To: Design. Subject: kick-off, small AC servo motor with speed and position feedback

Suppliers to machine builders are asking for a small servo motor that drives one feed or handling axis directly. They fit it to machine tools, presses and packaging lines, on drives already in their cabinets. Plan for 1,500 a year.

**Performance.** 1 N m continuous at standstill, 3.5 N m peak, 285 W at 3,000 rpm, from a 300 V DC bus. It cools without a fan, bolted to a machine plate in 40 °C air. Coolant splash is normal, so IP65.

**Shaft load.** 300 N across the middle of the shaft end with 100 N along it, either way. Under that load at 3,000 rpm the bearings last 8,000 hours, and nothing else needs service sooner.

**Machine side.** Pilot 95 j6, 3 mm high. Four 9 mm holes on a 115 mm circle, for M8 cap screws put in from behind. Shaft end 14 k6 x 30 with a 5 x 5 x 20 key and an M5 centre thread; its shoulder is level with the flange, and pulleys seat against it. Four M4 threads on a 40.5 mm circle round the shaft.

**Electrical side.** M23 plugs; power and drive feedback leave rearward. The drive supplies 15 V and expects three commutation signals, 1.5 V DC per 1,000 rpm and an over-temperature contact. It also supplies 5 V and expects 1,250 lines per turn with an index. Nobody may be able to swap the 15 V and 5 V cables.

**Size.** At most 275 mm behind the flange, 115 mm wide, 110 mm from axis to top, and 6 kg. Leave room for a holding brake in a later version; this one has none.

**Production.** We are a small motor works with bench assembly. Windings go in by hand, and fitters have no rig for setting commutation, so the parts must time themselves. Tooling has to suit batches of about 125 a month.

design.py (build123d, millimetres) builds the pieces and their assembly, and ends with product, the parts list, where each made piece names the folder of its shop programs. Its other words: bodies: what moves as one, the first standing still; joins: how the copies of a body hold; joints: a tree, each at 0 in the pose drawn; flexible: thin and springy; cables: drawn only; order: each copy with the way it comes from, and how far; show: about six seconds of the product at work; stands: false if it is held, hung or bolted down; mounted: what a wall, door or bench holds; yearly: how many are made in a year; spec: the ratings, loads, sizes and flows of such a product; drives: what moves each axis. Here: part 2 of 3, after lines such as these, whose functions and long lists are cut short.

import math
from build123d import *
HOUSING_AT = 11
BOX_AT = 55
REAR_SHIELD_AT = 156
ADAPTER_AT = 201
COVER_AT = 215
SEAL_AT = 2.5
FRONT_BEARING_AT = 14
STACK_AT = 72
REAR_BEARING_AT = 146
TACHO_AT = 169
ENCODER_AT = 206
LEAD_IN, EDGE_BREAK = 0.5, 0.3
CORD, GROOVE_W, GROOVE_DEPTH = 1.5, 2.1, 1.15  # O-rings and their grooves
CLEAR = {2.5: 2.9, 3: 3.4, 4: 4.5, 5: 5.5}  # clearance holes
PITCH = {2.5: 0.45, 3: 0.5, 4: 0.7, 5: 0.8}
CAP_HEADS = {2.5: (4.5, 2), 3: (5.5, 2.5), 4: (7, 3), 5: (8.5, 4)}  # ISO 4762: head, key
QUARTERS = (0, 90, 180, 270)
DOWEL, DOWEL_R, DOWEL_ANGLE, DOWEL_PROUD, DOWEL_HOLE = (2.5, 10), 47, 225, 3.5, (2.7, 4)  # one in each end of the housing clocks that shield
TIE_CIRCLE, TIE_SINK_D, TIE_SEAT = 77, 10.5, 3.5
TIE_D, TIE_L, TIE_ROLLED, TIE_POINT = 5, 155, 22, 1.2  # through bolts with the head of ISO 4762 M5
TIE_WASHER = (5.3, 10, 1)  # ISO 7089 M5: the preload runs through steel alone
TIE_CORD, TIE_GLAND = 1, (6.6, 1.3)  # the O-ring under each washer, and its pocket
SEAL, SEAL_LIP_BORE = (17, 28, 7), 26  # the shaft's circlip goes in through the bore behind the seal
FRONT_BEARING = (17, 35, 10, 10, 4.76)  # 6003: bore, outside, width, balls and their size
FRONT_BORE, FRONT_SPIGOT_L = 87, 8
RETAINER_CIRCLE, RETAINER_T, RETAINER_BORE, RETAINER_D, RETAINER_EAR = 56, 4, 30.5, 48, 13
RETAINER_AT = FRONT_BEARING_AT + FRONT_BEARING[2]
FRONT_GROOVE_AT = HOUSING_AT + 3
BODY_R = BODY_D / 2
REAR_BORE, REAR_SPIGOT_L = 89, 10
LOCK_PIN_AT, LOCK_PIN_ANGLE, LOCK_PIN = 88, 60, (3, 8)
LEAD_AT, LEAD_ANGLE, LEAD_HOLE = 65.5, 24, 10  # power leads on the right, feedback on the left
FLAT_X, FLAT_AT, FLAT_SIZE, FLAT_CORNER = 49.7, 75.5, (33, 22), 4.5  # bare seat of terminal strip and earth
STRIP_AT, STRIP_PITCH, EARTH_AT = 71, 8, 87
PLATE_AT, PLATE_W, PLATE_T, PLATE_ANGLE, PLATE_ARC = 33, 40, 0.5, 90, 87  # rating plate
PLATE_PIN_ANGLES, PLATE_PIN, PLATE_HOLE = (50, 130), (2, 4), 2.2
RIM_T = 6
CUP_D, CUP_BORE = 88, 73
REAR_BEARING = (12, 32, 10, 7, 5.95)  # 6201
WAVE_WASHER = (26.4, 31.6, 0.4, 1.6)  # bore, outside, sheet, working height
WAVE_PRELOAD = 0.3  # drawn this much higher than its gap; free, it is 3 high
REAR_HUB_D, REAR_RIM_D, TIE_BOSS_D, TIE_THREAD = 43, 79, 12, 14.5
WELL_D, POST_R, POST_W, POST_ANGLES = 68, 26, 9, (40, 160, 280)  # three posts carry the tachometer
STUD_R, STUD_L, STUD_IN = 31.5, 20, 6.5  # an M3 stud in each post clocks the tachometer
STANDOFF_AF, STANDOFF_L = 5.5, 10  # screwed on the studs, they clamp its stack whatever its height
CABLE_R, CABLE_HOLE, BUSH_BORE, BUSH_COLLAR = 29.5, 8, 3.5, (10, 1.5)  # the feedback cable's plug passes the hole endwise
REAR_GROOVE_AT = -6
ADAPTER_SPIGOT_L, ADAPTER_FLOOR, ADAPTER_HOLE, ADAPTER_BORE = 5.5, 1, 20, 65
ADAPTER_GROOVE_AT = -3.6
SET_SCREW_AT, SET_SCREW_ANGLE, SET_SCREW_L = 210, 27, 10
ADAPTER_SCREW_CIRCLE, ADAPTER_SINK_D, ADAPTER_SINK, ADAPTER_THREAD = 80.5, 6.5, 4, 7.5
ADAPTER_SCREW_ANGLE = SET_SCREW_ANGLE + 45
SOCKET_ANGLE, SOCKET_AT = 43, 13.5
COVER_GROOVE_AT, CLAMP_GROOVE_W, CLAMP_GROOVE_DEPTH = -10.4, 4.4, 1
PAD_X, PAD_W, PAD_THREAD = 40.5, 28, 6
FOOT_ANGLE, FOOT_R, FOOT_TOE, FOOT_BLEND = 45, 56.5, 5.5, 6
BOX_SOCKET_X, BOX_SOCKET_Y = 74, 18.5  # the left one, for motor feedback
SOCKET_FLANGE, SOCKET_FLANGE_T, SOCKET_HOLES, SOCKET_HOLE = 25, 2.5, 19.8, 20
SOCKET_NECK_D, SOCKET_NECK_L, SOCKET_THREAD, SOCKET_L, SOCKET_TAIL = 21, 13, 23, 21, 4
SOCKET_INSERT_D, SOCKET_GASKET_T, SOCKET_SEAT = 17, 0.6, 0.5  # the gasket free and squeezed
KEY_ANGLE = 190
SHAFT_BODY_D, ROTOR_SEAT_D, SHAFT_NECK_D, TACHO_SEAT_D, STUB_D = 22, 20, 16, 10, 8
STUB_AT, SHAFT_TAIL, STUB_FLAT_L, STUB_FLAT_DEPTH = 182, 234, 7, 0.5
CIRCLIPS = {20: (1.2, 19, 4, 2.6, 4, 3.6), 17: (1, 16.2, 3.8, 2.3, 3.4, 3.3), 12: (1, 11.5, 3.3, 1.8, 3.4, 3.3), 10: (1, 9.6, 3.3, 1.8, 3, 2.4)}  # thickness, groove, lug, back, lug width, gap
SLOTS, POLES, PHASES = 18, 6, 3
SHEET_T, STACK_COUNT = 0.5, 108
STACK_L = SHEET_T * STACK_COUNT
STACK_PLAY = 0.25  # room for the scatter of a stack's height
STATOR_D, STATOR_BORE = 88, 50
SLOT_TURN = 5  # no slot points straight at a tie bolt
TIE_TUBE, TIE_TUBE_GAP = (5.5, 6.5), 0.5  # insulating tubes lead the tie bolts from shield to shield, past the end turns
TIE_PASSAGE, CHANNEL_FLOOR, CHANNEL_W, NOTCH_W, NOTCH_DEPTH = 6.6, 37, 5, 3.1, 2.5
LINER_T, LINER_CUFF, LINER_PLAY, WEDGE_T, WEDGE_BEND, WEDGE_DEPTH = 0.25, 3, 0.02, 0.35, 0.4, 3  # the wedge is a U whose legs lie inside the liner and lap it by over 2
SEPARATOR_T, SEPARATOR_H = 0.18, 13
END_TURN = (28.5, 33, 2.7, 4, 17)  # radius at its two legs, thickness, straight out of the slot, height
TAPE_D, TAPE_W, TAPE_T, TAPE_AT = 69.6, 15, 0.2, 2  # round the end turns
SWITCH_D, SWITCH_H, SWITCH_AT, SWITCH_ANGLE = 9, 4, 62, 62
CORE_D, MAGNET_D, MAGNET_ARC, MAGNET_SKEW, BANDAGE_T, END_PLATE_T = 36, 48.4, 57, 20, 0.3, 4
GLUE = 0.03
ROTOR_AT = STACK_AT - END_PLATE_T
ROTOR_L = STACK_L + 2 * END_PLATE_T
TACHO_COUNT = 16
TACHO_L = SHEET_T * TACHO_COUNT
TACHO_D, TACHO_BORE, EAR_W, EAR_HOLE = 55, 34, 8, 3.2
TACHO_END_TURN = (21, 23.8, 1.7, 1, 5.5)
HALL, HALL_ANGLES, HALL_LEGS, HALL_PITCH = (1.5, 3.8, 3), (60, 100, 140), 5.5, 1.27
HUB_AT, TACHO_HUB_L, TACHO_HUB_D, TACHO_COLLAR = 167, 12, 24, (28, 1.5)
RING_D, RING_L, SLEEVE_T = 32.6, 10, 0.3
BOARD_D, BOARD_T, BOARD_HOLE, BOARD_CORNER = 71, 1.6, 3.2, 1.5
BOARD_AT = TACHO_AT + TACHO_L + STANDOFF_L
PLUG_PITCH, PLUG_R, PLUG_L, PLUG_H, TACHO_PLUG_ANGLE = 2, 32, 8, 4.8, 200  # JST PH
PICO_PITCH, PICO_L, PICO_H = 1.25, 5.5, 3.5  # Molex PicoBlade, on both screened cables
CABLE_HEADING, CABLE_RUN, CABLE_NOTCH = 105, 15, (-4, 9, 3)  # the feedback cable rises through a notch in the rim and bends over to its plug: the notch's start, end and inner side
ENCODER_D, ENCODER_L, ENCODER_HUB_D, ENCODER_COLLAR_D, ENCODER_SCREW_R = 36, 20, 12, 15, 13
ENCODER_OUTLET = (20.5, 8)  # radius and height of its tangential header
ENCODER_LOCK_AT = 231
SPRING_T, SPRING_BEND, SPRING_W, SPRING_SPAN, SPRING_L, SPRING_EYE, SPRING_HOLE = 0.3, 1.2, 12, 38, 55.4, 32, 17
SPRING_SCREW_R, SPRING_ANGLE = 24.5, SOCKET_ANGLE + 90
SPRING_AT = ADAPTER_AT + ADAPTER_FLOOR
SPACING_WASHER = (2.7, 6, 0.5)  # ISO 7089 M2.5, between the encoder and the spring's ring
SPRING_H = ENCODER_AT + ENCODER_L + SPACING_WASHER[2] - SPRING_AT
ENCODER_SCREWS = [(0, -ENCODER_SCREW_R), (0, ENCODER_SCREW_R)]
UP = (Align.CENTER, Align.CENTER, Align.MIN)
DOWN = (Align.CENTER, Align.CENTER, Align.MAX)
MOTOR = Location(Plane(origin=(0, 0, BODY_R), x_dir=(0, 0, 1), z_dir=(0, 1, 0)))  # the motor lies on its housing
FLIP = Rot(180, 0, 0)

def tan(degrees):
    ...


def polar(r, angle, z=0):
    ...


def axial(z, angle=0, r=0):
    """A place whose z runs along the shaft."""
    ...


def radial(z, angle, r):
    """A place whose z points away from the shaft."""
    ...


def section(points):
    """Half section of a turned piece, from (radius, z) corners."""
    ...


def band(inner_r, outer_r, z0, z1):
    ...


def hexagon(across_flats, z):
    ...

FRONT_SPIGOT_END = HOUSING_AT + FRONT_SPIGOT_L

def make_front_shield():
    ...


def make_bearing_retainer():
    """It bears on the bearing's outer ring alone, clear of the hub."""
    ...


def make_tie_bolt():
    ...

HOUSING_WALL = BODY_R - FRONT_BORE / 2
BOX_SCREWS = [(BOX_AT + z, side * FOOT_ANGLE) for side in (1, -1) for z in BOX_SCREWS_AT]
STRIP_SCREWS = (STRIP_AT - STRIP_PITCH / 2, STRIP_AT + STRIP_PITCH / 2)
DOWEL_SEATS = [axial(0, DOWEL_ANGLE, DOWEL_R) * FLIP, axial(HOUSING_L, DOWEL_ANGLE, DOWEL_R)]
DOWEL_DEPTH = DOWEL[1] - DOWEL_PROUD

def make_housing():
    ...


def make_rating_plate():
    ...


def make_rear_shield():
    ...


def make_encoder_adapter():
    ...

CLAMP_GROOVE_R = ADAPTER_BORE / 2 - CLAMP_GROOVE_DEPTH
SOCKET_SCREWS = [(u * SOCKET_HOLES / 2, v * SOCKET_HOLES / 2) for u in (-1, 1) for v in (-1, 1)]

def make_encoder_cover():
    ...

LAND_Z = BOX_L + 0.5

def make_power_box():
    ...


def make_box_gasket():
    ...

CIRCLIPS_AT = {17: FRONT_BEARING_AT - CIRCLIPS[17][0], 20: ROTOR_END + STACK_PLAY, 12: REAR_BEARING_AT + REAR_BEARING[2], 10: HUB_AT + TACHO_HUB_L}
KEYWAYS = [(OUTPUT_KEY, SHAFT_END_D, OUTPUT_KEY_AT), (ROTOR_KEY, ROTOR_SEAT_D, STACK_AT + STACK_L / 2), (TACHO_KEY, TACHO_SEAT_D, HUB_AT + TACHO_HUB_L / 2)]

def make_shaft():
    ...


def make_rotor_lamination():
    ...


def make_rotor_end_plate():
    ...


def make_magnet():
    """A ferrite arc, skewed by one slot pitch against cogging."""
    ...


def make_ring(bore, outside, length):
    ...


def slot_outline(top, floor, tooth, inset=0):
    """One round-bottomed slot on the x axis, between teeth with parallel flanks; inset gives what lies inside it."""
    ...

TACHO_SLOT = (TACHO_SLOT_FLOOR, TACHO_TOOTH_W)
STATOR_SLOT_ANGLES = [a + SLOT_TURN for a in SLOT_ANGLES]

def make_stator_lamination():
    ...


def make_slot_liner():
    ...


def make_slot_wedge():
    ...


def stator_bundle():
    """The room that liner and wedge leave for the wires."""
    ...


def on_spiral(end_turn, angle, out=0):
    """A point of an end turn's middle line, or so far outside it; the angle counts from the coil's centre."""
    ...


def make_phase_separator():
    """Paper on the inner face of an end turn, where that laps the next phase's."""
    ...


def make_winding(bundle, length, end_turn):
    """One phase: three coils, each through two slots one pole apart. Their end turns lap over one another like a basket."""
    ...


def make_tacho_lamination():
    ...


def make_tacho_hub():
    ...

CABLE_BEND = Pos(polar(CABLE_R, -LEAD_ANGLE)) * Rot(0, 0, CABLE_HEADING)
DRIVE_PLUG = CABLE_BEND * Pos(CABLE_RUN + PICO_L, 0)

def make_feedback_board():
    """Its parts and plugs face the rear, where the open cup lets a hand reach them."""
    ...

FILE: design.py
def make_encoder_spring():
    """It stops the encoder's body from turning. Its two leaves follow the shaft's run-out; its ring, screwed to the encoder a quarter turn from them, follows tilt and 0.15 of growth."""
    leg, top = (SPRING_SPAN + SPRING_T) / 2, SPRING_H + SPRING_T / 2
    with BuildPart() as spring:
        with BuildSketch(Plane.XZ):
            with BuildLine():
                FilletPolyline((-SPRING_L / 2, SPRING_T / 2), (-leg, SPRING_T / 2), (-leg, top), (leg, top), (leg, SPRING_T / 2), (SPRING_L / 2, SPRING_T / 2), radius=SPRING_BEND + SPRING_T / 2)
            trace(line_width=SPRING_T)
        extrude(amount=SPRING_W / 2, both=True)
        with Locations((0, 0, SPRING_H)):
            Cylinder(SPRING_EYE / 2, SPRING_T, align=UP)
        Hole(SPRING_HOLE / 2)
        with Locations(*ENCODER_SCREWS, (-SPRING_SCREW_R, 0), (SPRING_SCREW_R, 0)):
            Hole(CLEAR[2.5] / 2)
    return spring.part


# ---------------------------------------------------------------- Bought parts
def make_cap_screw(d, length):
    head, key = CAP_HEADS[d]
    tip = 0.12 * d
    with BuildPart() as screw:
        revolve(section([(0, -length), (d / 2 - tip, -length), (d / 2, tip - length), (d / 2, 0), (head / 2, 0), (head / 2, 0.9 * d), (head / 2 - 0.1 * d, d), (0, d)]), Axis.Z)
        extrude(hexagon(key, d), amount=-0.55 * d, mode=Mode.SUBTRACT)
    return screw.part


def make_set_screw(d, length):
    tip = 0.12 * d
    with BuildPart() as screw:
        revolve(section([(0, -length), (d / 2 - tip, -length), (d / 2, tip - length), (d / 2, 0), (0, 0)]), Axis.Z)
        extrude(hexagon(d / 2, 0), amount=-d / 2, mode=Mode.SUBTRACT)
    return screw.part


def make_grooved_pin():
    d, length = PLATE_PIN
    with BuildPart() as pin:
        with BuildSketch(Plane.XZ):
            with BuildLine():
                TangentArc((0, 1.2), (1.75, 0), tangent=(1, 0))
                Polyline((1.75, 0), (d / 2, 0), (d / 2, 0.6 - length), (0.38 * d, -length), (0, -length), (0, 1.2))
            make_face()
        revolve(axis=Axis.Z)
    return pin.part


def make_pin(d, length):
    with BuildPart() as pin:
        Cylinder(d / 2, length, align=UP)
        chamfer(pin.edges().filter_by(GeomType.CIRCLE), EDGE_BREAK)
    return pin.part


def make_key(key):
    width, length, _ = key
    with BuildPart() as part:
        with BuildSketch():
            SlotOverall(length, width)
        extrude(amount=width)
        chamfer(part.edges().group_by(Axis.Z)[0] + part.edges().group_by(Axis.Z)[-1], 0.3)
    return part.part


def make_circlip(d):
    thick, groove, lug, back, wide, gap = CIRCLIPS[d]
    inner, across = groove / 2, (gap + wide) / 2
    with BuildPart() as ring:
        with BuildSketch():
            with Locations((0, 0.2 * back)):
                Circle(inner + 0.8 * back)
            with Locations((-across, -0.6 * inner), (across, -0.6 * inner)):
                Rectangle(wide, inner + lug, align=(Align.CENTER, Align.MAX))
            Circle(inner + lug, mode=Mode.INTERSECT)
            Circle(inner, mode=Mode.SUBTRACT)
            Rectangle(gap, inner + 2 * lug, align=(Align.CENTER, Align.MAX), mode=Mode.SUBTRACT)
            down = math.sqrt((inner + lug - wide / 2) ** 2 - across**2)
            with Locations((-across, -down), (across, -down)):
                Circle(wide / 4, mode=Mode.SUBTRACT)  # for the pliers
        extrude(amount=thick)
    return ring.part


def make_bearing_inner(bearing):
    """The inner ring, with the balls and without their cage"""
    bore, outside, width, balls, ball = bearing
    land = bore / 2 + 0.16 * (outside - bore)
    with BuildPart() as ring:
        revolve(section([(bore / 2 + 0.3, 0), (land, 0), (land, width), (bore / 2 + 0.3, width), (bore / 2, width - 0.3), (bore / 2, 0.3)]), Axis.Z)
        with Locations([axial(width / 2, (k + 0.5) * 360 / balls, (bore + outside) / 4) for k in range(balls)]):
            Sphere(ball / 2)
    return ring.part


def make_bearing_outer(bearing):
    """The outer ring, with both seals."""
    bore, outside, width, _, ball = bearing
    lip, land, r = bore / 2 + 0.16 * (outside - bore) + 0.05, outside / 2 - 0.16 * (outside - bore), outside / 2
    with BuildPart() as ring:
        revolve(section([(lip, 0.3), (land, 0.3), (land, 0), (r - 0.3, 0), (r, 0.3), (r, width - 0.3), (r - 0.3, width), (land, width), (land, width - 0.3), (lip, width - 0.3)]), Axis.Z)
        revolve(band(lip, land, 1.2, width - 1.2), Axis.Z, mode=Mode.SUBTRACT)
        with Locations((0, 0, width / 2)):
            Torus((bore + outside) / 4, ball / 2 + 0.02, mode=Mode.SUBTRACT)
    return ring.part


def make_wave_washer():
    bore, outside, sheet, high = WAVE_WASHER
    wave = lambda r: Edge.make_spline([polar(r, a, (high + WAVE_PRELOAD - sheet) / 2 * (1 + math.cos(math.radians(3 * a)))) for a in range(0, 360, 10)], periodic=True)
    with BuildPart() as washer:
        extrude(Face.make_surface_from_curves(wave(bore / 2), wave(outside / 2)), amount=sheet, dir=(0, 0, 1))
    return washer.part


def make_shaft_seal():
    r, h, w = SEAL[0] / 2, (SEAL[1] - SEAL[0]) / 2, SEAL[2]
    case = [(0.93, 0), (1, 0.1), (1, 0.9), (0.93, 1), (0.76, 1), (0.72, 0.95), (0.72, 0.28)]
    lip = [(0.3, 0.28), (0.25, 0.42), (0.3, 0.56), (0.4, 0.6), (0.4, 0.74), (0.36, 0.88), (0.3, 0.95), (0.23, 0.95), (0, 0.72), (0.205, 0.28), (0.05, 0.12), (0.05, 0)]
    with BuildPart() as seal:
        revolve(section([(r + a * h, b * w) for a, b in case] + [(r + a * w, b * w) for a, b in lip]), Axis.Z)
    return seal.part


def make_o_ring(bore):
    """The ring for a spigot in this bore, unsqueezed, about the middle of its groove."""
    with BuildPart() as ring:
        Torus((bore - GROOVE_DEPTH) / 2, CORD / 2)
    return ring.part


def make_tie_o_ring():
    with BuildPart() as ring:
        Torus((TIE_D + TIE_CORD) / 2, TIE_CORD / 2)
    return ring.part


def make_grommet():
    wall, flange = HOUSING_WALL + 0.5, 1.5
    bore, hole, rim = (LEAD_HOLE - 2.5) / 2, LEAD_HOLE / 2, (LEAD_HOLE + 2.5) / 2
    with BuildPart() as grommet:
        revolve(section([(bore, flange), (rim, flange), (rim, 0), (hole, 0), (hole, -wall), (rim, -wall), (rim, -wall - flange), (bore, -wall - flange)]), Axis.Z)
        ends = grommet.edges().filter_by(GeomType.CIRCLE).group_by(Axis.Z)
        fillet(ends[0] + ends[-1], 0.7)
    return grommet.part


def make_cable_bush():
    """Slit along one side, to go over the finished cable; the slit is closed, and not drawn"""
    bore, hole, rim, collar = BUSH_BORE / 2, CABLE_HOLE / 2, BUSH_COLLAR[0] / 2, BUSH_COLLAR[1]
    with BuildPart() as bush:
        revolve(section([(bore, -collar), (rim, -collar), (rim, 0), (hole, 0), (hole, RIM_T - LEAD_IN), (hole - LEAD_IN, RIM_T), (bore, RIM_T)]), Axis.Z)
    return bush.part


def make_thermal_switch():
    with BuildPart() as switch:
        Cylinder(SWITCH_D / 2, SWITCH_H, align=UP)
        fillet(switch.edges().group_by(Axis.Z)[-1], 1)
    return switch.part


def make_hall_latch():
    thick, wide, long = HALL
    with BuildPart() as latch:
        Box(thick, wide, long, align=(Align.MIN, Align.CENTER, Align.MAX))
        chamfer(latch.edges().filter_by(Axis.Z).group_by(Axis.X)[0], 0.5)
        with Locations([(thick / 2, k * HALL_PITCH) for k in (-1, 0, 1)]):
            Box(0.4, 0.4, HALL_LEGS, align=UP)
    return latch.part


def make_standoff():
    with BuildPart() as standoff:
        Cylinder(0.59 * STANDOFF_AF, STANDOFF_L, align=UP)
        chamfer(standoff.edges().filter_by(GeomType.CIRCLE), 0.08 * STANDOFF_AF)
        with BuildSketch():
            RegularPolygon(STANDOFF_AF / 2, 6, major_radius=False, rotation=30)
        extrude(amount=STANDOFF_L, mode=Mode.INTERSECT)
        Hole(3 / 2)
    return standoff.part


def make_plug(poles, pitch=PLUG_PITCH, length=PLUG_L, high=PLUG_H):
    """A keyed header with its plug in it; the row of pins lies on the y axis, and the leads enter from -x."""
    depth = length + 1
    with BuildPart() as plug:
        with Locations((depth / 2 - length, 0)):
            Box(depth, pitch * (poles - 1) + 2 * min(pitch + 0.25, 2), high, align=UP)
            with Locations((0, 0, high)):
                Box(depth / 2, pitch * (poles - 1), 0.6, align=DOWN, mode=Mode.SUBTRACT)  # the key's window
    return plug.part


PICO_W = 7 * PICO_PITCH + 3
ENCODER_HEADER = Location(Plane(origin=(0, ENCODER_OUTLET[0], ENCODER_OUTLET[1]), x_dir=(1, 0, 0), z_dir=(0, 1, 0)))  # its plug comes in from -x


def make_encoder_body():
    with BuildPart() as body:
        Cylinder(ENCODER_D / 2, ENCODER_L, align=UP)
        chamfer(body.edges().filter_by(GeomType.CIRCLE), 1)
        with Locations(ENCODER_HEADER * Pos(-1, 0, PICO_H / 2 + 0.8)):
            Box(PICO_L - 1, PICO_W + 1.6, 2 * PICO_H, align=DOWN)
        with Locations(ENCODER_HEADER):
            Box(PICO_L, PICO_W, PICO_H, align=(Align.MAX, Align.CENTER, Align.CENTER), mode=Mode.SUBTRACT)
        Hole(ENCODER_HUB_D / 2 + 0.05)
        with Locations([(x, y, ENCODER_L) for x, y in ENCODER_SCREWS]):
            Cylinder(2.5 / 2, 6, align=DOWN, mode=Mode.SUBTRACT)
    return body.part


def make_encoder_plug():
    with BuildPart() as plug:
        Box(PICO_L, PICO_W, PICO_H, align=(Align.MAX, Align.CENTER, Align.CENTER))
        chamfer(plug.faces().sort_by(Axis.X)[-1].edges(), EDGE_BREAK)
    return plug.part


def make_encoder_hub():
    length, collar = SHAFT_TAIL - ENCODER_AT, ENCODER_L + 1.5
    with BuildPart() as hub:
        revolve(section([(STUB_D / 2, 0), (ENCODER_HUB_D / 2, 0), (ENCODER_HUB_D / 2, collar), (ENCODER_COLLAR_D / 2, collar), (ENCODER_COLLAR_D / 2, length), (STUB_D / 2, length)]), Axis.Z)
        with Locations(radial(ENCODER_LOCK_AT - ENCODER_AT, 0, 0)):
            Cylinder(3 / 2, ENCODER_COLLAR_D, align=UP, mode=Mode.SUBTRACT)
    return hub.part


def socket_flange(bore):
    with BuildSketch() as outline:
        RectangleRounded(SOCKET_FLANGE, SOCKET_FLANGE, 2.5)
        Circle(bore / 2, mode=Mode.SUBTRACT)
        with Locations(SOCKET_SCREWS):
            Circle(2.7 / 2, mode=Mode.SUBTRACT)
    return outline.sketch


def make_socket_base():
    with BuildPart() as base:
        extrude(socket_flange(SOCKET_INSERT_D), amount=SOCKET_FLANGE_T)
        revolve(band(SOCKET_INSERT_D / 2, SOCKET_NECK_D / 2, 0, SOCKET_NECK_L), Axis.Z)
        revolve(band(SOCKET_INSERT_D / 2, SOCKET_HOLE / 2 - 0.1, -SOCKET_TAIL, 0), Axis.Z)
    return base.part


def make_socket_shell():
    bore, r, nose = SOCKET_INSERT_D / 2, SOCKET_THREAD / 2, SOCKET_NECK_D / 2 + 0.3
    crests = [(r - 0.4 * (k % 2), SOCKET_NECK_L + 0.5 + k / 2) for k in range(11)]  # M23 x 1
    with BuildPart() as shell:
        revolve(section([(bore, SOCKET_NECK_L), (r - 0.4, SOCKET_NECK_L), *crests, (nose, SOCKET_L - 1.5), (nose, SOCKET_L - 0.3), (nose - 0.3, SOCKET_L), (bore + 1, SOCKET_L), (bore + 1, SOCKET_L - 4), (bore, SOCKET_L - 4)]), Axis.Z)
        with Locations((-bore - 0.7, 0, SOCKET_L)):
            Box(1.2, 1.6, 4, align=DOWN)  # the key that clocks the plug
    return shell.part


SIGNAL_PINS = [*(polar(6.3, 40 * k) for k in range(9)), *(polar(2.5, 120 * k) for k in range(3))]
FEEDBACK_PINS = [*(polar(6, 45 * k + 22.5) for k in range(8)), polar(0, 0)]  # nine contacts: neither cable fits the other's socket
POWER_PINS = [*(polar(5.2, 72 * k) for k in range(5)), polar(0, 0)]


def make_socket_insert(pins, d):
    with BuildPart() as insert:
        with BuildSketch(Plane.XY.offset(-SOCKET_TAIL)):
            Circle(SOCKET_INSERT_D / 2)
            with Locations(pins):
                Circle(d / 2, mode=Mode.SUBTRACT)
        extrude(amount=SOCKET_TAIL + SOCKET_L - 4)
    return insert.part


def make_socket_pins(pins, d):
    with BuildPart() as contacts:
        with Locations([p - Vector(0, 0, SOCKET_TAIL + 1) for p in pins]):
            Cylinder(d / 2, SOCKET_TAIL + SOCKET_L, align=UP)
        chamfer(contacts.edges().group_by(Axis.Z)[-1], d / 4)
    return contacts.part


def make_socket_gasket():
    with BuildPart() as gasket:
        extrude(socket_flange(SOCKET_HOLE), amount=SOCKET_GASKET_T)
    return gasket.part


STRIP_W, STRIP_H, STRIP_BODY_H, STRIP_TUBE, STRIP_TUBE_Z, STRIP_BORE, STRIP_CLAMP = 16.5, 13, 6.4, 4.4, 3.4, 2.8, 4.2
STRIP_TIP = STRIP_TUBE_Z + STRIP_BORE / 2
STRIP_CLAMPS = [(k * STRIP_PITCH, side * STRIP_CLAMP) for k in (-1, 0, 1) for side in (-1, 1)]
STRIP_TUBES = [Location((k * STRIP_PITCH, 0, STRIP_TUBE_Z), (90, 0, 0)) for k in (-1, 0, 1)]


def make_strip_housing():
    with BuildPart() as housing:
        Box(3 * STRIP_PITCH - 3, 5.1, 2.5, align=UP)
        with GridLocations(STRIP_PITCH, 1, 3, 1):
            Box(STRIP_PITCH - 1, STRIP_W, STRIP_BODY_H, align=UP)
        with Locations(STRIP_CLAMPS):
            Cylinder(3.05, STRIP_H, align=UP)
        with GridLocations(STRIP_PITCH, 1, 2, 1):
            Hole(2.7 / 2)
        with Locations(STRIP_TUBES):
            Cylinder(STRIP_TUBE / 2 + 0.03, STRIP_W, mode=Mode.SUBTRACT)
        with Locations([(x, y, STRIP_H) for x, y in STRIP_CLAMPS]):
            CounterBoreHole(1.75, 2.25, STRIP_H - STRIP_TUBE_Z - STRIP_TUBE / 2, STRIP_H - STRIP_TUBE_Z)
    return housing.part


def make_strip_tubes():
    with BuildPart() as tubes:
        with Locations(STRIP_TUBES):
            Cylinder(STRIP_TUBE / 2, STRIP_W - 4)
            Cylinder(STRIP_BORE / 2, STRIP_W, mode=Mode.SUBTRACT)
        with Locations([(x, y, STRIP_TUBE_Z) for x, y in STRIP_CLAMPS]):
            Cylinder(2.5 / 2 + 0.03, STRIP_H, align=UP, mode=Mode.SUBTRACT)
    return tubes.part


def make_strip_screws():
    with BuildPart() as screws:
        with Locations([(x, y, STRIP_H - 1.5) for x, y in STRIP_CLAMPS]):
            Cylinder(2.5 / 2, STRIP_H - 1.5 - STRIP_TIP, align=DOWN)
            Cylinder(2, 1.75, align=DOWN)
            Box(5, 0.8, 1.8, mode=Mode.SUBTRACT)
    return screws.part


RING_TERMINAL_T, RING_TERMINAL_L, RING_TERMINAL_BARREL = 0.75, 11, 3.3


def make_ring_terminal():
    with BuildPart() as terminal:
        with BuildSketch():
            Circle(4)
            Rectangle(6.8, 2.8, align=(Align.MIN, Align.CENTER))
            Circle(4.3 / 2, mode=Mode.SUBTRACT)
        extrude(amount=RING_TERMINAL_T)
        with BuildSketch(Plane.YZ.offset(RING_TERMINAL_L)):
            with Locations((0, RING_TERMINAL_BARREL / 2)):
                Circle(RING_TERMINAL_BARREL / 2)
                Circle(RING_TERMINAL_BARREL / 2 - RING_TERMINAL_T, mode=Mode.SUBTRACT)
        extrude(amount=-4.8)
    return terminal.part


LOCK_WASHER_D, LOCK_WASHER_T, LOCK_WASHER_W = 7.6, 0.9, 1.5  # DIN 127 B M4, pressed flat


def make_lock_washer():
    with BuildPart() as washer:
        Cylinder(LOCK_WASHER_D / 2, LOCK_WASHER_T, align=UP)
        Hole(LOCK_WASHER_D / 2 - LOCK_WASHER_W)
        with Locations(Location((LOCK_WASHER_D / 2, 0, LOCK_WASHER_T / 2), (30, 0, 0))):
            Box(LOCK_WASHER_D / 2, 0.28, 4 * LOCK_WASHER_T, mode=Mode.SUBTRACT)  # the split
    return washer.part


# ---------------------------------------------------------------- Places
ROTOR = MOTOR * Rot(0, 0, KEY_ANGLE)
PHASE_ANGLES = [180 / POLES + k * 720 / SLOTS for k in range(PHASES)]
STATOR_PHASES = [a + SLOT_TURN for a in PHASE_ANGLES]
SHEETS_AT = [STACK_AT + k * SHEET_T for k in range(STACK_COUNT)]
SEPARATORS = [axial(z, a + k * 720 / POLES) for a in STATOR_PHASES for k in range(POLES // 2) for z in (STACK_AT - END_TURN[4], STACK_AT + STACK_L + END_TURN[4] - SEPARATOR_H)]
TIE_TUBE_AT = FRONT_SPIGOT_END + TIE_TUBE_GAP
TIE_TUBE_L = REAR_SHIELD_AT - REAR_SPIGOT_L - TIE_TUBE_GAP - TIE_TUBE_AT
ENCODER_SOCKET = radial(COVER_AT + SOCKET_AT, SOCKET_ANGLE, PAD_X + SOCKET_SEAT)
POWER_SOCKET, FEEDBACK_SOCKET = (Pos(BOX_SOCKET_X, side * BOX_SOCKET_Y, BOX_AT + LAND_Z + SOCKET_SEAT) for side in (1, -1))
SOCKETS = (ENCODER_SOCKET, FEEDBACK_SOCKET, POWER_SOCKET)
STRIP = radial(STRIP_AT, 0, FLAT_X)
EARTH = radial(EARTH_AT, 0, FLAT_X) * Rot(0, 0, -90)
SWITCH = radial(SWITCH_AT, SWITCH_ANGLE, TAPE_D / 2 + TAPE_T)
COUPLING_L = 2 * PICO_L  # plug and receptacle of the couplings in the box
FEEDBACK_COUPLING = Location(Plane(origin=(87, 0, 66.5), x_dir=(0, 1, 0), z_dir=(1, 0, 0)))  # its leads enter at x = -COUPLING_L and 1
SWITCH_COUPLING = Location(Plane(origin=(78, 25, 64), x_dir=(1, 0, 0), z_dir=(0, 1, 0)))
O_RINGS = [(FRONT_BORE, FRONT_GROOVE_AT), (REAR_BORE, REAR_SHIELD_AT + REAR_GROOVE_AT), (CUP_BORE, ADAPTER_AT + ADAPTER_GROOVE_AT), (ADAPTER_BORE, COVER_AT + COVER_GROOVE_AT)]

if __name__ == "__main__":
    stator_lamination, rotor_lamination, tacho_lamination = make_stator_lamination(), make_rotor_lamination(), make_tacho_lamination()
    liner, wedge, magnet, end_plate = make_slot_liner(), make_slot_wedge(), make_magnet(), make_rotor_end_plate()
    phase, separator = make_winding(stator_bundle(), STACK_L, END_TURN), make_phase_separator()
    tacho_phase = make_winding(slot_outline(TACHO_BORE / 2 + HALL[0] + GLUE, *TACHO_SLOT, GLUE), TACHO_L, TACHO_END_TURN)
    tape, hall, grommet, plate_pin = make_ring(TAPE_D, TAPE_D + 2 * TAPE_T, TAPE_W), make_hall_latch(), make_grommet(), make_grooved_pin()
    stud, standoff, hall_plug, dowel = make_set_screw(3, STUD_L), make_standoff(), make_plug(3), make_pin(*DOWEL)
    tie_bolt, tie_washer, tie_o_ring, tie_tube = make_tie_bolt(), make_ring(*TIE_WASHER), make_tie_o_ring(), make_ring(*TIE_TUBE, TIE_TUBE_L)
    m4x12, m3x16, m3x5 = make_cap_screw(4, 12), make_cap_screw(3, 16), make_cap_screw(3, 5)
    m25x5, m25x8, m25x10, cover_screw = make_cap_screw(2.5, 5), make_cap_screw(2.5, 8), make_cap_screw(2.5, 10), make_set_screw(4, SET_SCREW_L)
    base, shell, socket_gasket, spacing_washer = make_socket_base(), make_socket_shell(), make_socket_gasket(), make_ring(*SPACING_WASHER)
    rings = [MOTOR * axial(z + GROOVE_W / 2) * make_o_ring(bore) for bore, z in O_RINGS]
    keys = [ROTOR * radial(z, 0, d / 2 - key[2]) * make_key(key) for key, d, z in KEYWAYS]
    clips = {d: ROTOR * axial(z) * make_circlip(d) for d, z in CIRCLIPS_AT.items()}
    assembly = Compound(children=[
        MOTOR * make_front_shield(),  # Front shield-1
        MOTOR * axial(HOUSING_AT) * make_housing(),  # Housing-1
        MOTOR * axial(REAR_SHIELD_AT) * make_rear_shield(),  # Rear shield-1
        MOTOR * axial(ADAPTER_AT) * make_encoder_adapter(),  # Encoder adapter-1
        MOTOR * axial(COVER_AT, SOCKET_ANGLE) * make_encoder_cover(),  # Encoder cover-1
        MOTOR * axial(BOX_AT) * make_power_box(),  # Power box-1
        MOTOR * axial(BOX_AT) * make_box_gasket(),  # Box gasket-1
        MOTOR * axial(PLATE_AT, PLATE_ANGLE) * make_rating_plate(),  # Rating plate-1
        *[MOTOR * radial(PLATE_AT, a, BODY_R + PLATE_T) * plate_pin for a in PLATE_PIN_ANGLES],  # Plate pin
        *[MOTOR * axial(TIE_SEAT, a, TIE_CIRCLE / 2) * FLIP * tie_bolt for a in QUARTERS],  # Tie bolt
        *[MOTOR * axial(TIE_SEAT, a, TIE_CIRCLE / 2) * tie_washer for a in QUARTERS],  # Tie washer
        *[MOTOR * axial(TIE_SEAT + TIE_WASHER[2] + TIE_GLAND[1] / 2, a, TIE_CIRCLE / 2) * tie_o_ring for a in QUARTERS],  # Tie O-ring
        *[MOTOR * axial(TIE_TUBE_AT, a, TIE_CIRCLE / 2) * tie_tube for a in QUARTERS],  # Tie tube
        *[MOTOR * axial(HOUSING_AT) * seat * Pos(0, 0, -DOWEL_DEPTH) * dowel for seat in DOWEL_SEATS],  # Dowel
        *[MOTOR * radial(z, a, FOOT_R) * m4x12 for z, a in BOX_SCREWS],  # Box screw
        *[MOTOR * axial(COVER_AT - ADAPTER_SINK, ADAPTER_SCREW_ANGLE + a, ADAPTER_SCREW_CIRCLE / 2) * m3x16 for a in QUARTERS],  # Adapter screw
        *[MOTOR * radial(SET_SCREW_AT, SET_SCREW_ANGLE + a, CLAMP_GROOVE_R + SET_SCREW_L) * cover_screw for a in QUARTERS],  # Cover screw
        rings[0],  # Front O-ring-1
        rings[1],  # Rear O-ring-1
        rings[2],  # Adapter O-ring-1
        rings[3],  # Cover O-ring-1
        MOTOR * axial(SEAL_AT) * make_shaft_seal(),  # Shaft seal-1
        MOTOR * axial(FRONT_BEARING_AT) * make_bearing_outer(FRONT_BEARING),  # Front bearing outer-1
        ROTOR * axial(FRONT_BEARING_AT) * make_bearing_inner(FRONT_BEARING),  # Front bearing inner-1
        MOTOR * axial(RETAINER_AT) * make_bearing_retainer(),  # Bearing retainer-1
        *[MOTOR * axial(RETAINER_AT + RETAINER_T, a, RETAINER_CIRCLE / 2) * m4x12 for a in QUARTERS],  # Retainer screw
        MOTOR * axial(REAR_BEARING_AT) * make_bearing_outer(REAR_BEARING),  # Rear bearing outer-1
        ROTOR * axial(REAR_BEARING_AT) * make_bearing_inner(REAR_BEARING),  # Rear bearing inner-1
        MOTOR * axial(REAR_SHIELD_AT - WAVE_PRELOAD / 2) * make_wave_washer(),  # Wave washer-1
        ROTOR * make_shaft(),  # Shaft-1
        keys[0],  # Output key-1
        keys[1],  # Rotor key-1
        keys[2],  # Tacho key-1
        clips[17],  # Front circlip-1
        clips[20],  # Rotor circlip-1
        clips[12],  # Rear circlip-1
        clips[10],  # Tacho circlip-1
        *[ROTOR * axial(z) * end_plate for z in (ROTOR_AT, STACK_AT + STACK_L)],  # Rotor end plate
        *[ROTOR * axial(z) * rotor_lamination for z in SHEETS_AT],  # Rotor lamination
        *[ROTOR * axial(STACK_AT + STACK_PLAY, k * 360 / POLES - MAGNET_SKEW / 2) * magnet for k in range(POLES)],  # Magnet
        ROTOR * axial(ROTOR_AT) * make_ring(MAGNET_D, MAGNET_D + 2 * BANDAGE_T, ROTOR_L),  # Rotor bandage-1
        *[MOTOR * axial(z) * stator_lamination for z in SHEETS_AT],  # Stator lamination
        *[MOTOR * axial(STACK_AT - LINER_CUFF, a) * liner for a in STATOR_SLOT_ANGLES],  # Slot liner
        *[MOTOR * axial(STACK_AT - LINER_CUFF, a) * wedge for a in STATOR_SLOT_ANGLES],  # Slot wedge
        *[MOTOR * axial(STACK_AT, a) * phase for a in STATOR_PHASES],  # Phase winding
        *[MOTOR * place * separator for place in SEPARATORS],  # Phase separator
        *[MOTOR * axial(z) * tape for z in (STACK_AT - TAPE_AT - TAPE_W, STACK_AT + STACK_L + TAPE_AT)],  # End turn tape
        MOTOR * SWITCH * make_thermal_switch(),  # Thermal switch-1
        MOTOR * radial(LOCK_PIN_AT, LOCK_PIN_ANGLE, STATOR_D / 2 - NOTCH_DEPTH + 0.1) * make_pin(*LOCK_PIN),  # Lock pin-1
        *[MOTOR * radial(LEAD_AT, a, BODY_R) * grommet for a in (LEAD_ANGLE, -LEAD_ANGLE)],  # Grommet
        MOTOR * axial(REAR_SHIELD_AT, -LEAD_ANGLE, CABLE_R) * make_cable_bush(),  # Cable bush-1
        ROTOR * axial(HUB_AT) * make_tacho_hub(),  # Tacho hub-1
        ROTOR * axial(HUB_AT + TACHO_COLLAR[1]) * make_ring(TACHO_HUB_D, RING_D, RING_L),  # Tacho magnet ring-1
        ROTOR * axial(HUB_AT + TACHO_COLLAR[1]) * make_ring(RING_D + GLUE, RING_D + 2 * SLEEVE_T, RING_L),  # Tacho sleeve-1
        *[MOTOR * axial(TACHO_AT + k * SHEET_T) * tacho_lamination for k in range(TACHO_COUNT)],  # Tacho lamination
        *[MOTOR * axial(TACHO_AT, a) * tacho_phase for a in PHASE_ANGLES],  # Tacho winding
        *[MOTOR * axial(TACHO_AT + TACHO_L - SHEET_T, a, TACHO_BORE / 2) * hall for a in HALL_ANGLES],  # Hall latch
        *[MOTOR * axial(TACHO_AT - STUD_IN + STUD_L, a, STUD_R) * stud for a in POST_ANGLES],  # Tacho stud
        *[MOTOR * axial(BOARD_AT - STANDOFF_L, a, STUD_R) * standoff for a in POST_ANGLES],  # Standoff
        MOTOR * axial(BOARD_AT) * make_feedback_board(),  # Feedback board-1

        *[MOTOR * axial(BOARD_AT + BOARD_T, a, STUD_R) * m3x5 for a in POST_ANGLES],  # Board screw
        *[MOTOR * axial(BOARD_AT + BOARD_T, a, PLUG_R) * hall_plug for a in HALL_ANGLES],  # Hall plug
        MOTOR * axial(BOARD_AT + BOARD_T, TACHO_PLUG_ANGLE, PLUG_R) * make_plug(4),  # Tacho plug-1
        MOTOR * axial(BOARD_AT + BOARD_T) * DRIVE_PLUG * make_plug(8, PICO_PITCH, PICO_L, PICO_H),  # Drive plug-1
        MOTOR * FEEDBACK_COUPLING * make_plug(8, PICO_PITCH, COUPLING_L, PICO_H),  # Feedback coupling-1
        MOTOR * SWITCH_COUPLING * make_plug(2, PICO_PITCH, COUPLING_L, PICO_H),  # Switch coupling-1
        MOTOR * axial(ENCODER_AT, SPRING_ANGLE) * make_encoder_body(),  # Encoder body-1
        MOTOR * axial(ENCODER_AT, SPRING_ANGLE) * ENCODER_HEADER * make_encoder_plug(),  # Encoder plug-1
        ROTOR * axial(ENCODER_AT) * make_encoder_hub(),  # Encoder hub-1
        ROTOR * radial(ENCODER_LOCK_AT, 0, STUB_D / 2 - STUB_FLAT_DEPTH + 4) * make_set_screw(3, 4),  # Encoder set screw-1
        MOTOR * axial(SPRING_AT, SPRING_ANGLE) * make_encoder_spring(),  # Encoder spring-1
        *[MOTOR * axial(ENCODER_AT + ENCODER_L, SPRING_ANGLE) * Pos(x, y) * spacing_washer for x, y in ENCODER_SCREWS],  # Spacing washer
        *[MOTOR * axial(SPRING_AT + SPRING_T + z, SPRING_ANGLE + turn + a, r) * m25x5 for z, turn, r in ((SPRING_H, 90, ENCODER_SCREW_R), (0, 0, SPRING_SCREW_R)) for a in (0, 180)],  # Spring screw
        MOTOR * ENCODER_SOCKET * base,  # Signal socket base-1
        MOTOR * ENCODER_SOCKET * shell,  # Signal socket shell-1
        MOTOR * ENCODER_SOCKET * make_socket_insert(SIGNAL_PINS, 1),  # Signal socket insert-1
        MOTOR * ENCODER_SOCKET * make_socket_pins(SIGNAL_PINS, 1),  # Signal socket pins-1
        MOTOR * FEEDBACK_SOCKET * base,  # Feedback socket base-1
        MOTOR * FEEDBACK_SOCKET * shell,  # Feedback socket shell-1
        MOTOR * FEEDBACK_SOCKET * make_socket_insert(FEEDBACK_PINS, 1),  # Feedback socket insert-1
        MOTOR * FEEDBACK_SOCKET * make_socket_pins(FEEDBACK_PINS, 1),  # Feedback socket pins-1
        MOTOR * POWER_SOCKET * base,  # Power socket base-1
        MOTOR * POWER_SOCKET * shell,  # Power socket shell-1
        MOTOR * POWER_SOCKET * make_socket_insert(POWER_PINS, 2),  # Power socket insert-1
        MOTOR * POWER_SOCKET * make_socket_pins(POWER_PINS, 2),  # Power socket pins-1
        *[MOTOR * place * Pos(0, 0, -SOCKET_GASKET_T) * socket_gasket for place in SOCKETS],  # Socket gasket
        *[MOTOR * place * Pos(u, v, SOCKET_FLANGE_T) * m25x8 for place in SOCKETS for u, v in SOCKET_SCREWS],  # Socket screw
        MOTOR * STRIP * make_strip_housing(),  # Terminal strip housing-1
        MOTOR * STRIP * make_strip_tubes(),  # Terminal strip tubes-1
        MOTOR * STRIP * make_strip_screws(),  # Terminal strip screws-1
        *[MOTOR * radial(z, 0, FLAT_X + STRIP_BODY_H) * m25x10 for z in STRIP_SCREWS],  # Strip screw
        MOTOR * EARTH * make_ring_terminal(),  # Earth terminal-1
        MOTOR * EARTH * Pos(0, 0, RING_TERMINAL_T) * make_lock_washer(),  # Earth washer-1
        MOTOR * EARTH * Pos(0, 0, RING_TERMINAL_T + LOCK_WASHER_T) * make_cap_screw(4, 6),  # Earth screw-1
    ])


# ---------------------------------------------------------------- Wiring
def lead(d, finish, *corners):
    """A cable through these corners (motor coordinates), each rounded to a little over three diameters."""
    corners = [Vector(c) for c in corners]
    marks = [(corners[0], corners[1] - corners[0])]
    for before, corner, after in zip(corners, corners[1:], corners[2:]):
        come, go = (corner - before).normalized(), (after - corner).normalized()
        half = come.get_angle(go) / 2
        radius = 3.1 * d
        bulge = radius / math.cos(math.radians(half)) - radius
        marks += [(corner - come * radius * tan(half), come), (corner + (go - come).normalized() * bulge, come + go), (corner + go * radius * tan(half), go)]
    marks.append((corners[-1], corners[-1] - corners[-2]))
    turn = Location((0, 0, 0), MOTOR.orientation)
    return {"d": d, "finish": finish, "through": [["frame", spot(MOTOR, p), spot(turn, way.normalized())] for p, way in marks]}


def spot(place, point=(0, 0, 0)):
    return [round(v, 3) for v in (place * Pos(*point)).position]


def copies(name, count):
    return [f"{name}-{k + 1}" for k in range(count)]


def stacked(name, count):
    """Sheets with bonding varnish, baked into one stack."""
    return [[a, b, "glue"] for a, b in zip(copies(name, count), copies(name, count)[1:])]


def put(*names, way=(0, 0, 1), travel=40):
    """A step of the assembly; way is in motor coordinates."""
    return {"put": list(names), "from": spot(Location((0, 0, 0), MOTOR.orientation), way), "travel": travel}


def wind(*names):
    return {"put": list(names), "in_place": "wound"}


def female(d, start, end):
    return {"male": False, "d": d, "pitch": PITCH[d], "from": list(start), "to": list(end)}


def male(d, start, end):
    return {**female(d, start, end), "male": True}


def socket_steps(kind):
    return [f"{kind} socket {part}-1" for part in ("base", "shell", "insert", "pins")]


FRONT = (0, 0, -1)
BLACK = "#2b2628 paint"
SIGNAL_SOCKET = "M23 flange receptacle, 12 male contacts, 160 V, 7.5 A, IP67"
FEEDBACK_SOCKET_NAME = "M23 flange receptacle, 9 male contacts, 160 V, 7.5 A, IP67"
POWER_SOCKET_NAME = "M23 flange receptacle, 5 male contacts and earth bonded to the shell, 630 V, 20 A, IP67"
ENCODER = "incremental encoder 36 mm, hollow shaft 8, 1250 lines with index, 5 V 0.1 A, RS422, to 100 C, with 8-pole header"
BEARING_6003 = "deep-groove ball bearing 6003-2RS C3, 17 x 35 x 10, greased for life, 6.4 kN"
BEARING_6201 = "deep-groove ball bearing 6201-2RS, 12 x 32 x 10, greased for life, 7.3 kN"
TERMINALS = "terminal strip, 3 poles, 2.5 mm2, 450 V, 24 A"
PHASE_WIRE, SWITCH_WIRE, SENSOR_WIRE, SCREENED_CABLE = 1.6, 1, 0.8, 3  # outside diameters
BESIDE_WINDING_R, CHANNEL_R, SPARE_TURN_R = 37, CHANNEL_FLOOR + 1.7, 23.5
LOOP_X, LOOP_Y = 87.5, 27.5  # the leads in the box loop under its roof, so that it can be lifted and laid back on the housing
PIN_TAIL = -SOCKET_TAIL - 1


def at(place, x=0, y=0, z=0):
    return (place * Pos(x, y, z)).position


def on_coil(end_turn, coil, off_centre, z):
    """A point over the end turn of the coil that is centred on this angle."""
    return at(axial(z, coil), *on_spiral(end_turn, off_centre))


def star_links(d, end_turn, coils, z, rise):
    """Two links that join the ends of three phases."""
    return [lead(d, "white plastic", *[on_coil(end_turn, coil, off, height) for coil, off, height in ((a, 2, z), (a, 2, z + rise), (b, -2, z + rise), (b, -2, z))]) for a, b in zip(coils, coils[1:])]


def in_grommet(r, along, across):
    return at(axial(LEAD_AT + along, LEAD_ANGLE), r, across)


def to_pin(pin, z):
    """The last two corners of a lead that runs up behind a contact of the power socket."""
    tail = at(POWER_SOCKET, pin.X, pin.Y, PIN_TAIL)
    return (tail.X, tail.Y, z), tail


def power_leads():
    front, rear = STACK_AT - END_TURN[4] + 0.1, STACK_AT + STACK_L + END_TURN[4] - 0.1
    tube_x, mouth = FLAT_X + STRIP_TUBE_Z, STRIP_CLAMP - 2
    starts = [(STATOR_PHASES[2] - 120, 0), (STATOR_PHASES[0], 12), (STATOR_PHASES[1], 0)]
    leads = []
    for k, (start, lane, pin, colour) in enumerate(zip(starts, ((-1.4, -2.2), (0.2, 1), (2.2, -0.6)), (0, 4, 3), ("black", "brown", "grey"))):
        pole, inside, loop = STRIP_AT + (k - 1) * STRIP_PITCH, in_grommet(BESIDE_WINDING_R, *lane), front - 6 - 3 * k
        outside = in_grommet((tube_x + lane[1] * math.sin(math.radians(LEAD_ANGLE))) / math.cos(math.radians(LEAD_ANGLE)), *lane)
        leads.append(lead(PHASE_WIRE, f"{colour} plastic", on_coil(END_TURN, *start, front), on_coil(END_TURN, *start, loop), (inside.X, inside.Y, loop), inside, outside, (tube_x, 11, pole), (tube_x, mouth, pole)))
        behind, tail = to_pin(POWER_PINS[pin], pole)
        leads.append(lead(PHASE_WIRE, f"{colour} plastic", (tube_x, -mouth, pole), (tube_x, -14, pole), (tail.X, -14, pole), behind, tail))
    leads += star_links(PHASE_WIRE, END_TURN, STATOR_PHASES, rear, 5.5)
    barrel, (behind, tail) = at(EARTH, RING_TERMINAL_L - 4, 0, RING_TERMINAL_BARREL / 2), to_pin(POWER_PINS[-1], EARTH_AT)
    leads.append(lead(PHASE_WIRE, "#9ab520 plastic", barrel, (barrel.X, -LOOP_Y, EARTH_AT), (barrel.X + 12, -LOOP_Y, EARTH_AT), behind, tail))
    for side, lane, pin, top, down in ((1, (-2.2, 2), 1, LOOP_X, 80), (-1, (-0.8, 2.9), 2, LOOP_X - 2, 76)):
        below, near, far, above = (at(SWITCH_COUPLING, x, side * PICO_PITCH / 2, PICO_H / 2) for x in (-COUPLING_L - 4, -COUPLING_L, 1, top - SWITCH_COUPLING.position.X))
        leads.append(lead(SWITCH_WIRE, "blue plastic", at(SWITCH, side, -SWITCH_D / 2 + 0.2, 2.8), in_grommet(38.5, *lane), in_grommet(56, *lane), below, near))
        leads.append(lead(SWITCH_WIRE, "blue plastic", far, above, (top, LOOP_Y, down), *to_pin(POWER_PINS[pin], down)))
    return leads


def sensor_leads():
    level, mouth, top = BOARD_AT + BOARD_T + PLUG_H / 2, PLUG_R - PLUG_L, TACHO_AT + TACHO_L + TACHO_END_TURN[4] - 0.1
    leg_r, leg_end, loop_r = (TACHO_BORE + HALL[0]) / 2, TACHO_AT + TACHO_L - SHEET_T + HALL_LEGS, 12
    way = [(leg_r, HALL_PITCH, leg_end), (leg_r, HALL_PITCH, leg_end + 2.6), (loop_r, HALL_PITCH, leg_end + 2.6), (loop_r, HALL_PITCH, level), (mouth, PLUG_PITCH, level)]
    leads = [lead(SENSOR_WIRE, f"{colour} plastic", *[at(axial(z, a), r, k * v) for r, v, z in way]) for a in HALL_ANGLES for k, colour in zip((1, 0, -1), ("red", "black", "yellow"))]
    plug, (u, v, w) = axial(level, TACHO_PLUG_ANGLE), (a + 120 for a in PHASE_ANGLES)
    for k, (start, turn_r) in enumerate((((v, -12), 20.5), ((u, 6), 16), ((w, 15), 16), ((w, -8), 20.5))):  # phases V and U, the star point, phase W
        pole = (k - 1.5) * PLUG_PITCH
        leads.append(lead(SENSOR_WIRE, "white plastic", on_coil(TACHO_END_TURN, *start, top), on_coil(TACHO_END_TURN, *start, level), at(plug, turn_r, pole), at(plug, mouth, pole)))
    return [*leads, *star_links(SENSOR_WIRE, TACHO_END_TURN, [*PHASE_ANGLES[1:], u], top, 2.8)]


def feedback_cables():
    """From the board's plug to the coupling in the box, and the socket's tail from there on."""
    level, out, tail = BOARD_AT + BOARD_T + PICO_H / 2, LEAD_AT - 1.5, at(FEEDBACK_SOCKET, z=PIN_TAIL)
    way = [(CABLE_R, level), (CABLE_R, REAR_SHIELD_AT - 5), (CHANNEL_R, STACK_AT + STACK_L + END_TURN[4] - 1), (CHANNEL_R, out), (58, out)]
    corner, near, far, beyond = (at(FEEDBACK_COUPLING, x, 0, PICO_H / 2) for x in (-COUPLING_L - 12, -COUPLING_L, 1, 14))
    return [lead(SCREENED_CABLE, "grey plastic", at(CABLE_BEND, CABLE_RUN, 0, level), *[polar(r, -LEAD_ANGLE, z) for r, z in way], corner, near),
            lead(SCREENED_CABLE, "grey plastic", far, beyond, (beyond.X, beyond.Y, tail.Z - 5), (tail.X, tail.Y, tail.Z - 12.5), tail)]


def encoder_lead():
    """The socket's tail, 240 long: it is plugged in with the cover laid aside, and its spare turn springs out against the cover's wall, clear of the hub."""
    low, high = ENCODER_AT + ENCODER_OUTLET[1], COVER_AT + SOCKET_AT
    turn = [polar(SPARE_TURN_R / math.cos(math.pi / 8), 247.5 + 45 * k, low + (high - low) * min((k + 1) / 9, 1)) for k in range(10)]
    way = [(-ENCODER_OUTLET[0], -PICO_L, low), (-ENCODER_OUTLET[0], -12, low), *turn, (18.5, -15, high), (18, 0, high)]
    return lead(SCREENED_CABLE, "grey plastic", *[at(axial(0, SOCKET_ANGLE), *p) for p in way], at(ENCODER_SOCKET, z=PIN_TAIL))


# Supply rails, all from the drive in its cabinet, which holds their fuses and limits the current:
# - 300 V DC bus, switched to three phases of 2.7 A at standstill and 2.8 A at 3000 rpm (10 A peak; 0.45 N m/A cold and 0.39 hot, 143 V at 3000 rpm, 7.1 ohms between lines): power socket (20 A),
#   0.75 mm2 PTFE leads, terminal strip (24 A), star-connected winding in class F insulation (155 C). Flange-mounted at 40 C, its 68 W of loss at standstill
#   bring the winding to 101 C; at 3000 rpm, with 11 W more in the winding and 30 W in iron, seal and bearings, to 126 C.
#   The earth contact leads to its own screw on bare housing metal, and earths the box through the socket's shell and screws.
# - 24 V, 10 mA monitor input: power socket, two leads, coupling, thermal switch on the end turns; when it opens, at 145 C, the drive shuts down.
# - +15 V, 0.1 A: 9-pole feedback socket, coupling, 8-core screened cable, feedback board. The board feeds the three Hall latches (three leads each) and rectifies
#   the tachometer's phases (four leads); the cable takes back the three Hall signals and, on a buffered pair, 1.5 V per 1000 rpm, trimmed and corrected for the magnet's heat.
# - 5 V, 0.1 A: 12-pole encoder socket, 8-core screened cable, plug, encoder (tracks A, B and index, each with its complement).
# There is no brake or fan. The machine's stop button opens the drive's bus contactor and enable input.
# The screened cables come with their plugs on. The feedback cable is laid in the stack's channel before that is shrunk in, and its plugs pass both holes endwise,
# ahead of the slit grommet and bush. Each cable is drawn whole up to its contacts
cables = [*power_leads(), *sensor_leads(), *feedback_cables(), encoder_lead()]

product = {
    "name": "AC servo motor, frame 063, with tachometer and encoder",
    "yearly": 1500,
    "pieces": {
        "Front shield": {"folder": "front_shield", "material": "aluminium A356", "finish": "aluminium"},
        "Housing": {"folder": "housing", "material": "aluminium 6063-T6", "finish": BLACK},
        "Rear shield": {"folder": "rear_shield", "material": "aluminium A356", "finish": BLACK,
                        "threads": [female(TIE_D, polar(TIE_CIRCLE / 2, a, -REAR_SPIGOT_L), polar(TIE_CIRCLE / 2, a, TIE_THREAD - REAR_SPIGOT_L)) for a in QUARTERS]},
        "Encoder adapter": {"folder": "encoder_adapter", "material": "aluminium 6061-T6", "finish": BLACK},
        "Encoder cover": {"folder": "encoder_cover", "material": "aluminium A356", "finish": BLACK},
        "Power box": {"folder": "power_box", "material": "aluminium A356", "finish": BLACK},
        "Tie bolt": {"folder": "tie_bolt", "material": "bolt steel 23MnB4", "finish": "zinc steel", "threads": [male(TIE_D, (0, 0, TIE_ROLLED - TIE_L), (0, 0, -TIE_L))]},
        "Box gasket": {"folder": "box_gasket", "material": "rubber NBR", "finish": "black rubber"},
        "Rating plate": {"folder": "rating_plate", "material": "aluminium 1050-H14", "finish": "white paint"},
        "Bearing retainer": {"folder": "bearing_retainer", "material": "structural steel S355", "finish": "zinc steel"},
        "Shaft": {"folder": "shaft", "material": "steel C45", "finish": "bright steel"},
        "Rotor end plate": {"folder": "rotor_end_plate", "material": "aluminium 6061-T6", "finish": "aluminium"},
        "Rotor lamination": {"folder": "rotor_lamination", "material": "electrical steel M400-50A", "finish": "steel"},
        "Stator lamination": {"folder": "stator_lamination", "material": "electrical steel M400-50A", "finish": "steel"},
        "Slot liner": {"folder": "slot_liner", "material": "PET", "finish": "white plastic"},
        "Slot wedge": {"folder": "slot_wedge", "material": "PET", "finish": "white plastic"},
        "Tacho lamination": {"folder": "tacho_lamination", "material": "electrical steel M400-50A", "finish": "steel"},
        "Tacho hub": {"folder": "tacho_hub", "material": "free-cutting steel 11SMnPb30", "finish": "blackened steel"},
        "Feedback board": {"folder": "feedback_board", "material": "FR4", "finish": "green"},
        "Encoder spring": {"folder": "encoder_spring", "material": "stainless spring steel 301", "finish": "stainless steel"},
        # Wire and tapes are bought on reels and wound here; each phase is drawn as one solid
        "Phase winding": {"bought": "enamelled copper wire 0.6, class H: winding of 3 coils of 90 turns, 300 V, 2.8 A", "material": "copper", "finish": "copper", "grams": 147},
        "Phase separator": {"bought": "aramid insulating paper 0.18 x 13, class H, from the reel", "material": "aramid paper", "finish": "#efe6c8 plastic", "grams": 0.04},
        "Tie tube": {"bought": "glass-epoxy insulating tube G11, 6.5 x 5.5 x 126, class F", "material": "glass-epoxy", "finish": "#d9cf9a plastic", "grams": 2.2},
        "End turn tape": {"bought": "glass cloth insulating tape 15 x 0.2, 3 kV", "material": "glass fabric", "finish": "#e8dcb0 plastic", "grams": 1},
        "Thermal switch": {"bought": "bimetal thermal switch 145 C, normally closed, 250 V 2.5 A", "material": "steel", "finish": "#d8b840 plastic", "grams": 1.5},
        "Magnet": {"bought": "ferrite arc magnet Y38 (0.45 T, 300 kA/m), 48.4 x 36 x 53.5, 57 degrees, skewed, magnetised radially", "material": "ferrite", "finish": "#3a3a3c plastic", "grams": 34},
        "Rotor bandage": {"bought": "glass-epoxy banding tape 0.3", "material": "glass-epoxy", "finish": "#d9cf9a plastic", "grams": 5},
        "Tacho winding": {"bought": "enamelled copper wire 0.2, class H: winding of 3 coils of 90 turns", "material": "copper", "finish": "copper", "grams": 5.5},
        "Tacho magnet ring": {"bought": "ferrite ring magnet Y30, 32.6 x 24 x 10, six poles", "material": "ferrite", "finish": "#3a3a3c plastic", "grams": 19},
        "Tacho sleeve": {"bought": "thin-wall stainless tube 33.2 x 0.3 x 10", "material": "stainless steel 304", "finish": "stainless steel", "grams": 2.3},
        "Hall latch": {"bought": "Hall latch SS41, 4.5 to 24 V, open collector", "material": "epoxy", "finish": "black plastic", "grams": 0.1},
        "Hall plug": {"bought": "JST PH side-entry header with plug, 3 poles, 2 A", "material": "PA6, tinned brass", "finish": "white plastic", "grams": 0.4},
        "Tacho plug": {"bought": "JST PH side-entry header with plug, 4 poles, 2 A", "material": "PA6, tinned brass", "finish": "white plastic", "grams": 0.5},
        "Drive plug": {"bought": "Molex PicoBlade side-entry header with plug, 8 poles, 1 A", "material": "PA6, tinned brass", "finish": "white plastic", "grams": 0.4},
        "Feedback coupling": {"bought": "Molex PicoBlade in-line receptacle with plug, 8 poles, 1 A", "material": "PA6, tinned brass", "finish": "white plastic", "grams": 0.6},
        "Switch coupling": {"bought": "Molex PicoBlade in-line receptacle with plug, 2 poles, 1 A", "material": "PA6, tinned brass", "finish": "white plastic", "grams": 0.2},
        "Encoder plug": {"bought": "Molex PicoBlade crimp plug, 8 poles, 1 A", "material": "PA6, tinned brass", "finish": "white plastic", "grams": 0.2},
        "Encoder body": {"bought": ENCODER, "material": "aluminium", "finish": "aluminium", "grams": 55,
                         "threads": [female(2.5, (x, y, ENCODER_L), (x, y, ENCODER_L - 6)) for x, y in ENCODER_SCREWS]},
        "Encoder hub": {"bought": ENCODER, "material": "stainless steel 303", "finish": "stainless steel", "grams": 17,
                        "threads": [female(3, (ENCODER_COLLAR_D / 2, 0, ENCODER_LOCK_AT - ENCODER_AT), (STUB_D / 2, 0, ENCODER_LOCK_AT - ENCODER_AT))]},
        "Signal socket base": {"bought": SIGNAL_SOCKET, "material": "zinc", "finish": BLACK, "grams": 17},
        "Signal socket shell": {"bought": SIGNAL_SOCKET, "material": "brass", "finish": "nickel", "grams": 9},
        "Signal socket insert": {"bought": SIGNAL_SOCKET, "material": "PBT", "finish": "#8a3c14 plastic", "grams": 6},
        "Signal socket pins": {"bought": SIGNAL_SOCKET, "material": "brass", "finish": "gold", "grams": 2},
        "Feedback socket base": {"bought": FEEDBACK_SOCKET_NAME, "material": "zinc", "finish": "nickel", "grams": 17},
        "Feedback socket shell": {"bought": FEEDBACK_SOCKET_NAME, "material": "brass", "finish": "nickel", "grams": 9},
        "Feedback socket insert": {"bought": FEEDBACK_SOCKET_NAME, "material": "PBT", "finish": "#8a3c14 plastic", "grams": 6},
        "Feedback socket pins": {"bought": FEEDBACK_SOCKET_NAME, "material": "brass", "finish": "gold", "grams": 1.5},
        "Power socket base": {"bought": POWER_SOCKET_NAME, "material": "zinc", "finish": "nickel", "grams": 17},
        "Power socket shell": {"bought": POWER_SOCKET_NAME, "material": "brass", "finish": "nickel", "grams": 9},
        "Power socket insert": {"bought": POWER_SOCKET_NAME, "material": "PBT", "finish": "#8a3c14 plastic", "grams": 6},
        "Power socket pins": {"bought": POWER_SOCKET_NAME, "material": "brass", "finish": "gold", "grams": 4},
        "Socket gasket": {"bought": "flange gasket 25 x 25 x 0.6 for M23 receptacles", "material": "rubber FKM", "finish": "black rubber", "grams": 0.3},
        "Terminal strip housing": {"bought": TERMINALS, "material": "pa6", "finish": "white plastic", "grams": 2.6},
        "Terminal strip tubes": {"bought": TERMINALS, "material": "brass", "finish": "brass", "grams": 2.9, "threads": [female(2.5, (x, y, STRIP_TIP), (x, y, STRIP_TIP + 0.62)) for x, y in STRIP_CLAMPS]},
        "Terminal strip screws": {"bought": TERMINALS, "material": "zinc steel", "finish": "zinc steel", "grams": 1.1, "threads": [male(2.5, (x, y, STRIP_TIP), (x, y, STRIP_H - 3.25)) for x, y in STRIP_CLAMPS]},
        "Earth terminal": {"bought": "bare crimp ring terminal M4, 0.5-1.5 mm2", "material": "copper, tinned", "finish": "tin", "grams": 0.56},
        "Grommet": {"bought": "slit rubber grommet for a 10 mm hole, 10 x 7.5, 7.5 mm wall", "material": "rubber silicone", "finish": "black rubber", "grams": 0.6, "flexible": True},
        "Cable bush": {"bought": "slit, collared rubber cable bush for an 8 mm hole, bore 3.5, 7.5 long", "material": "rubber silicone", "finish": "black rubber", "grams": 0.4},
        "Shaft seal": {"bought": "rotary shaft seal 17 x 28 x 7, type AS, fkm", "material": "rubber FKM", "finish": "black rubber", "grams": 6.5},
        "Tie washer": {"bought": "ISO7089 M5", "finish": "blackened steel"},
        "Tie O-ring": {"bought": "ORING 5x1"},
        "Front O-ring": {"bought": "ORING 84x1.5"},
        "Rear O-ring": {"bought": "ORING 86x1.5"},
        "Adapter O-ring": {"bought": "ORING 70x1.5"},
        "Cover O-ring": {"bought": "ORING 62x1.5"},
        "Front bearing outer": {"bought": BEARING_6003, "material": "bearing steel 100Cr6", "finish": "bright steel", "grams": 23},
        "Front bearing inner": {"bought": BEARING_6003, "material": "bearing steel 100Cr6", "finish": "bright steel", "grams": 16},
        "Rear bearing outer": {"bought": BEARING_6201, "material": "bearing steel 100Cr6", "finish": "bright steel", "grams": 21},
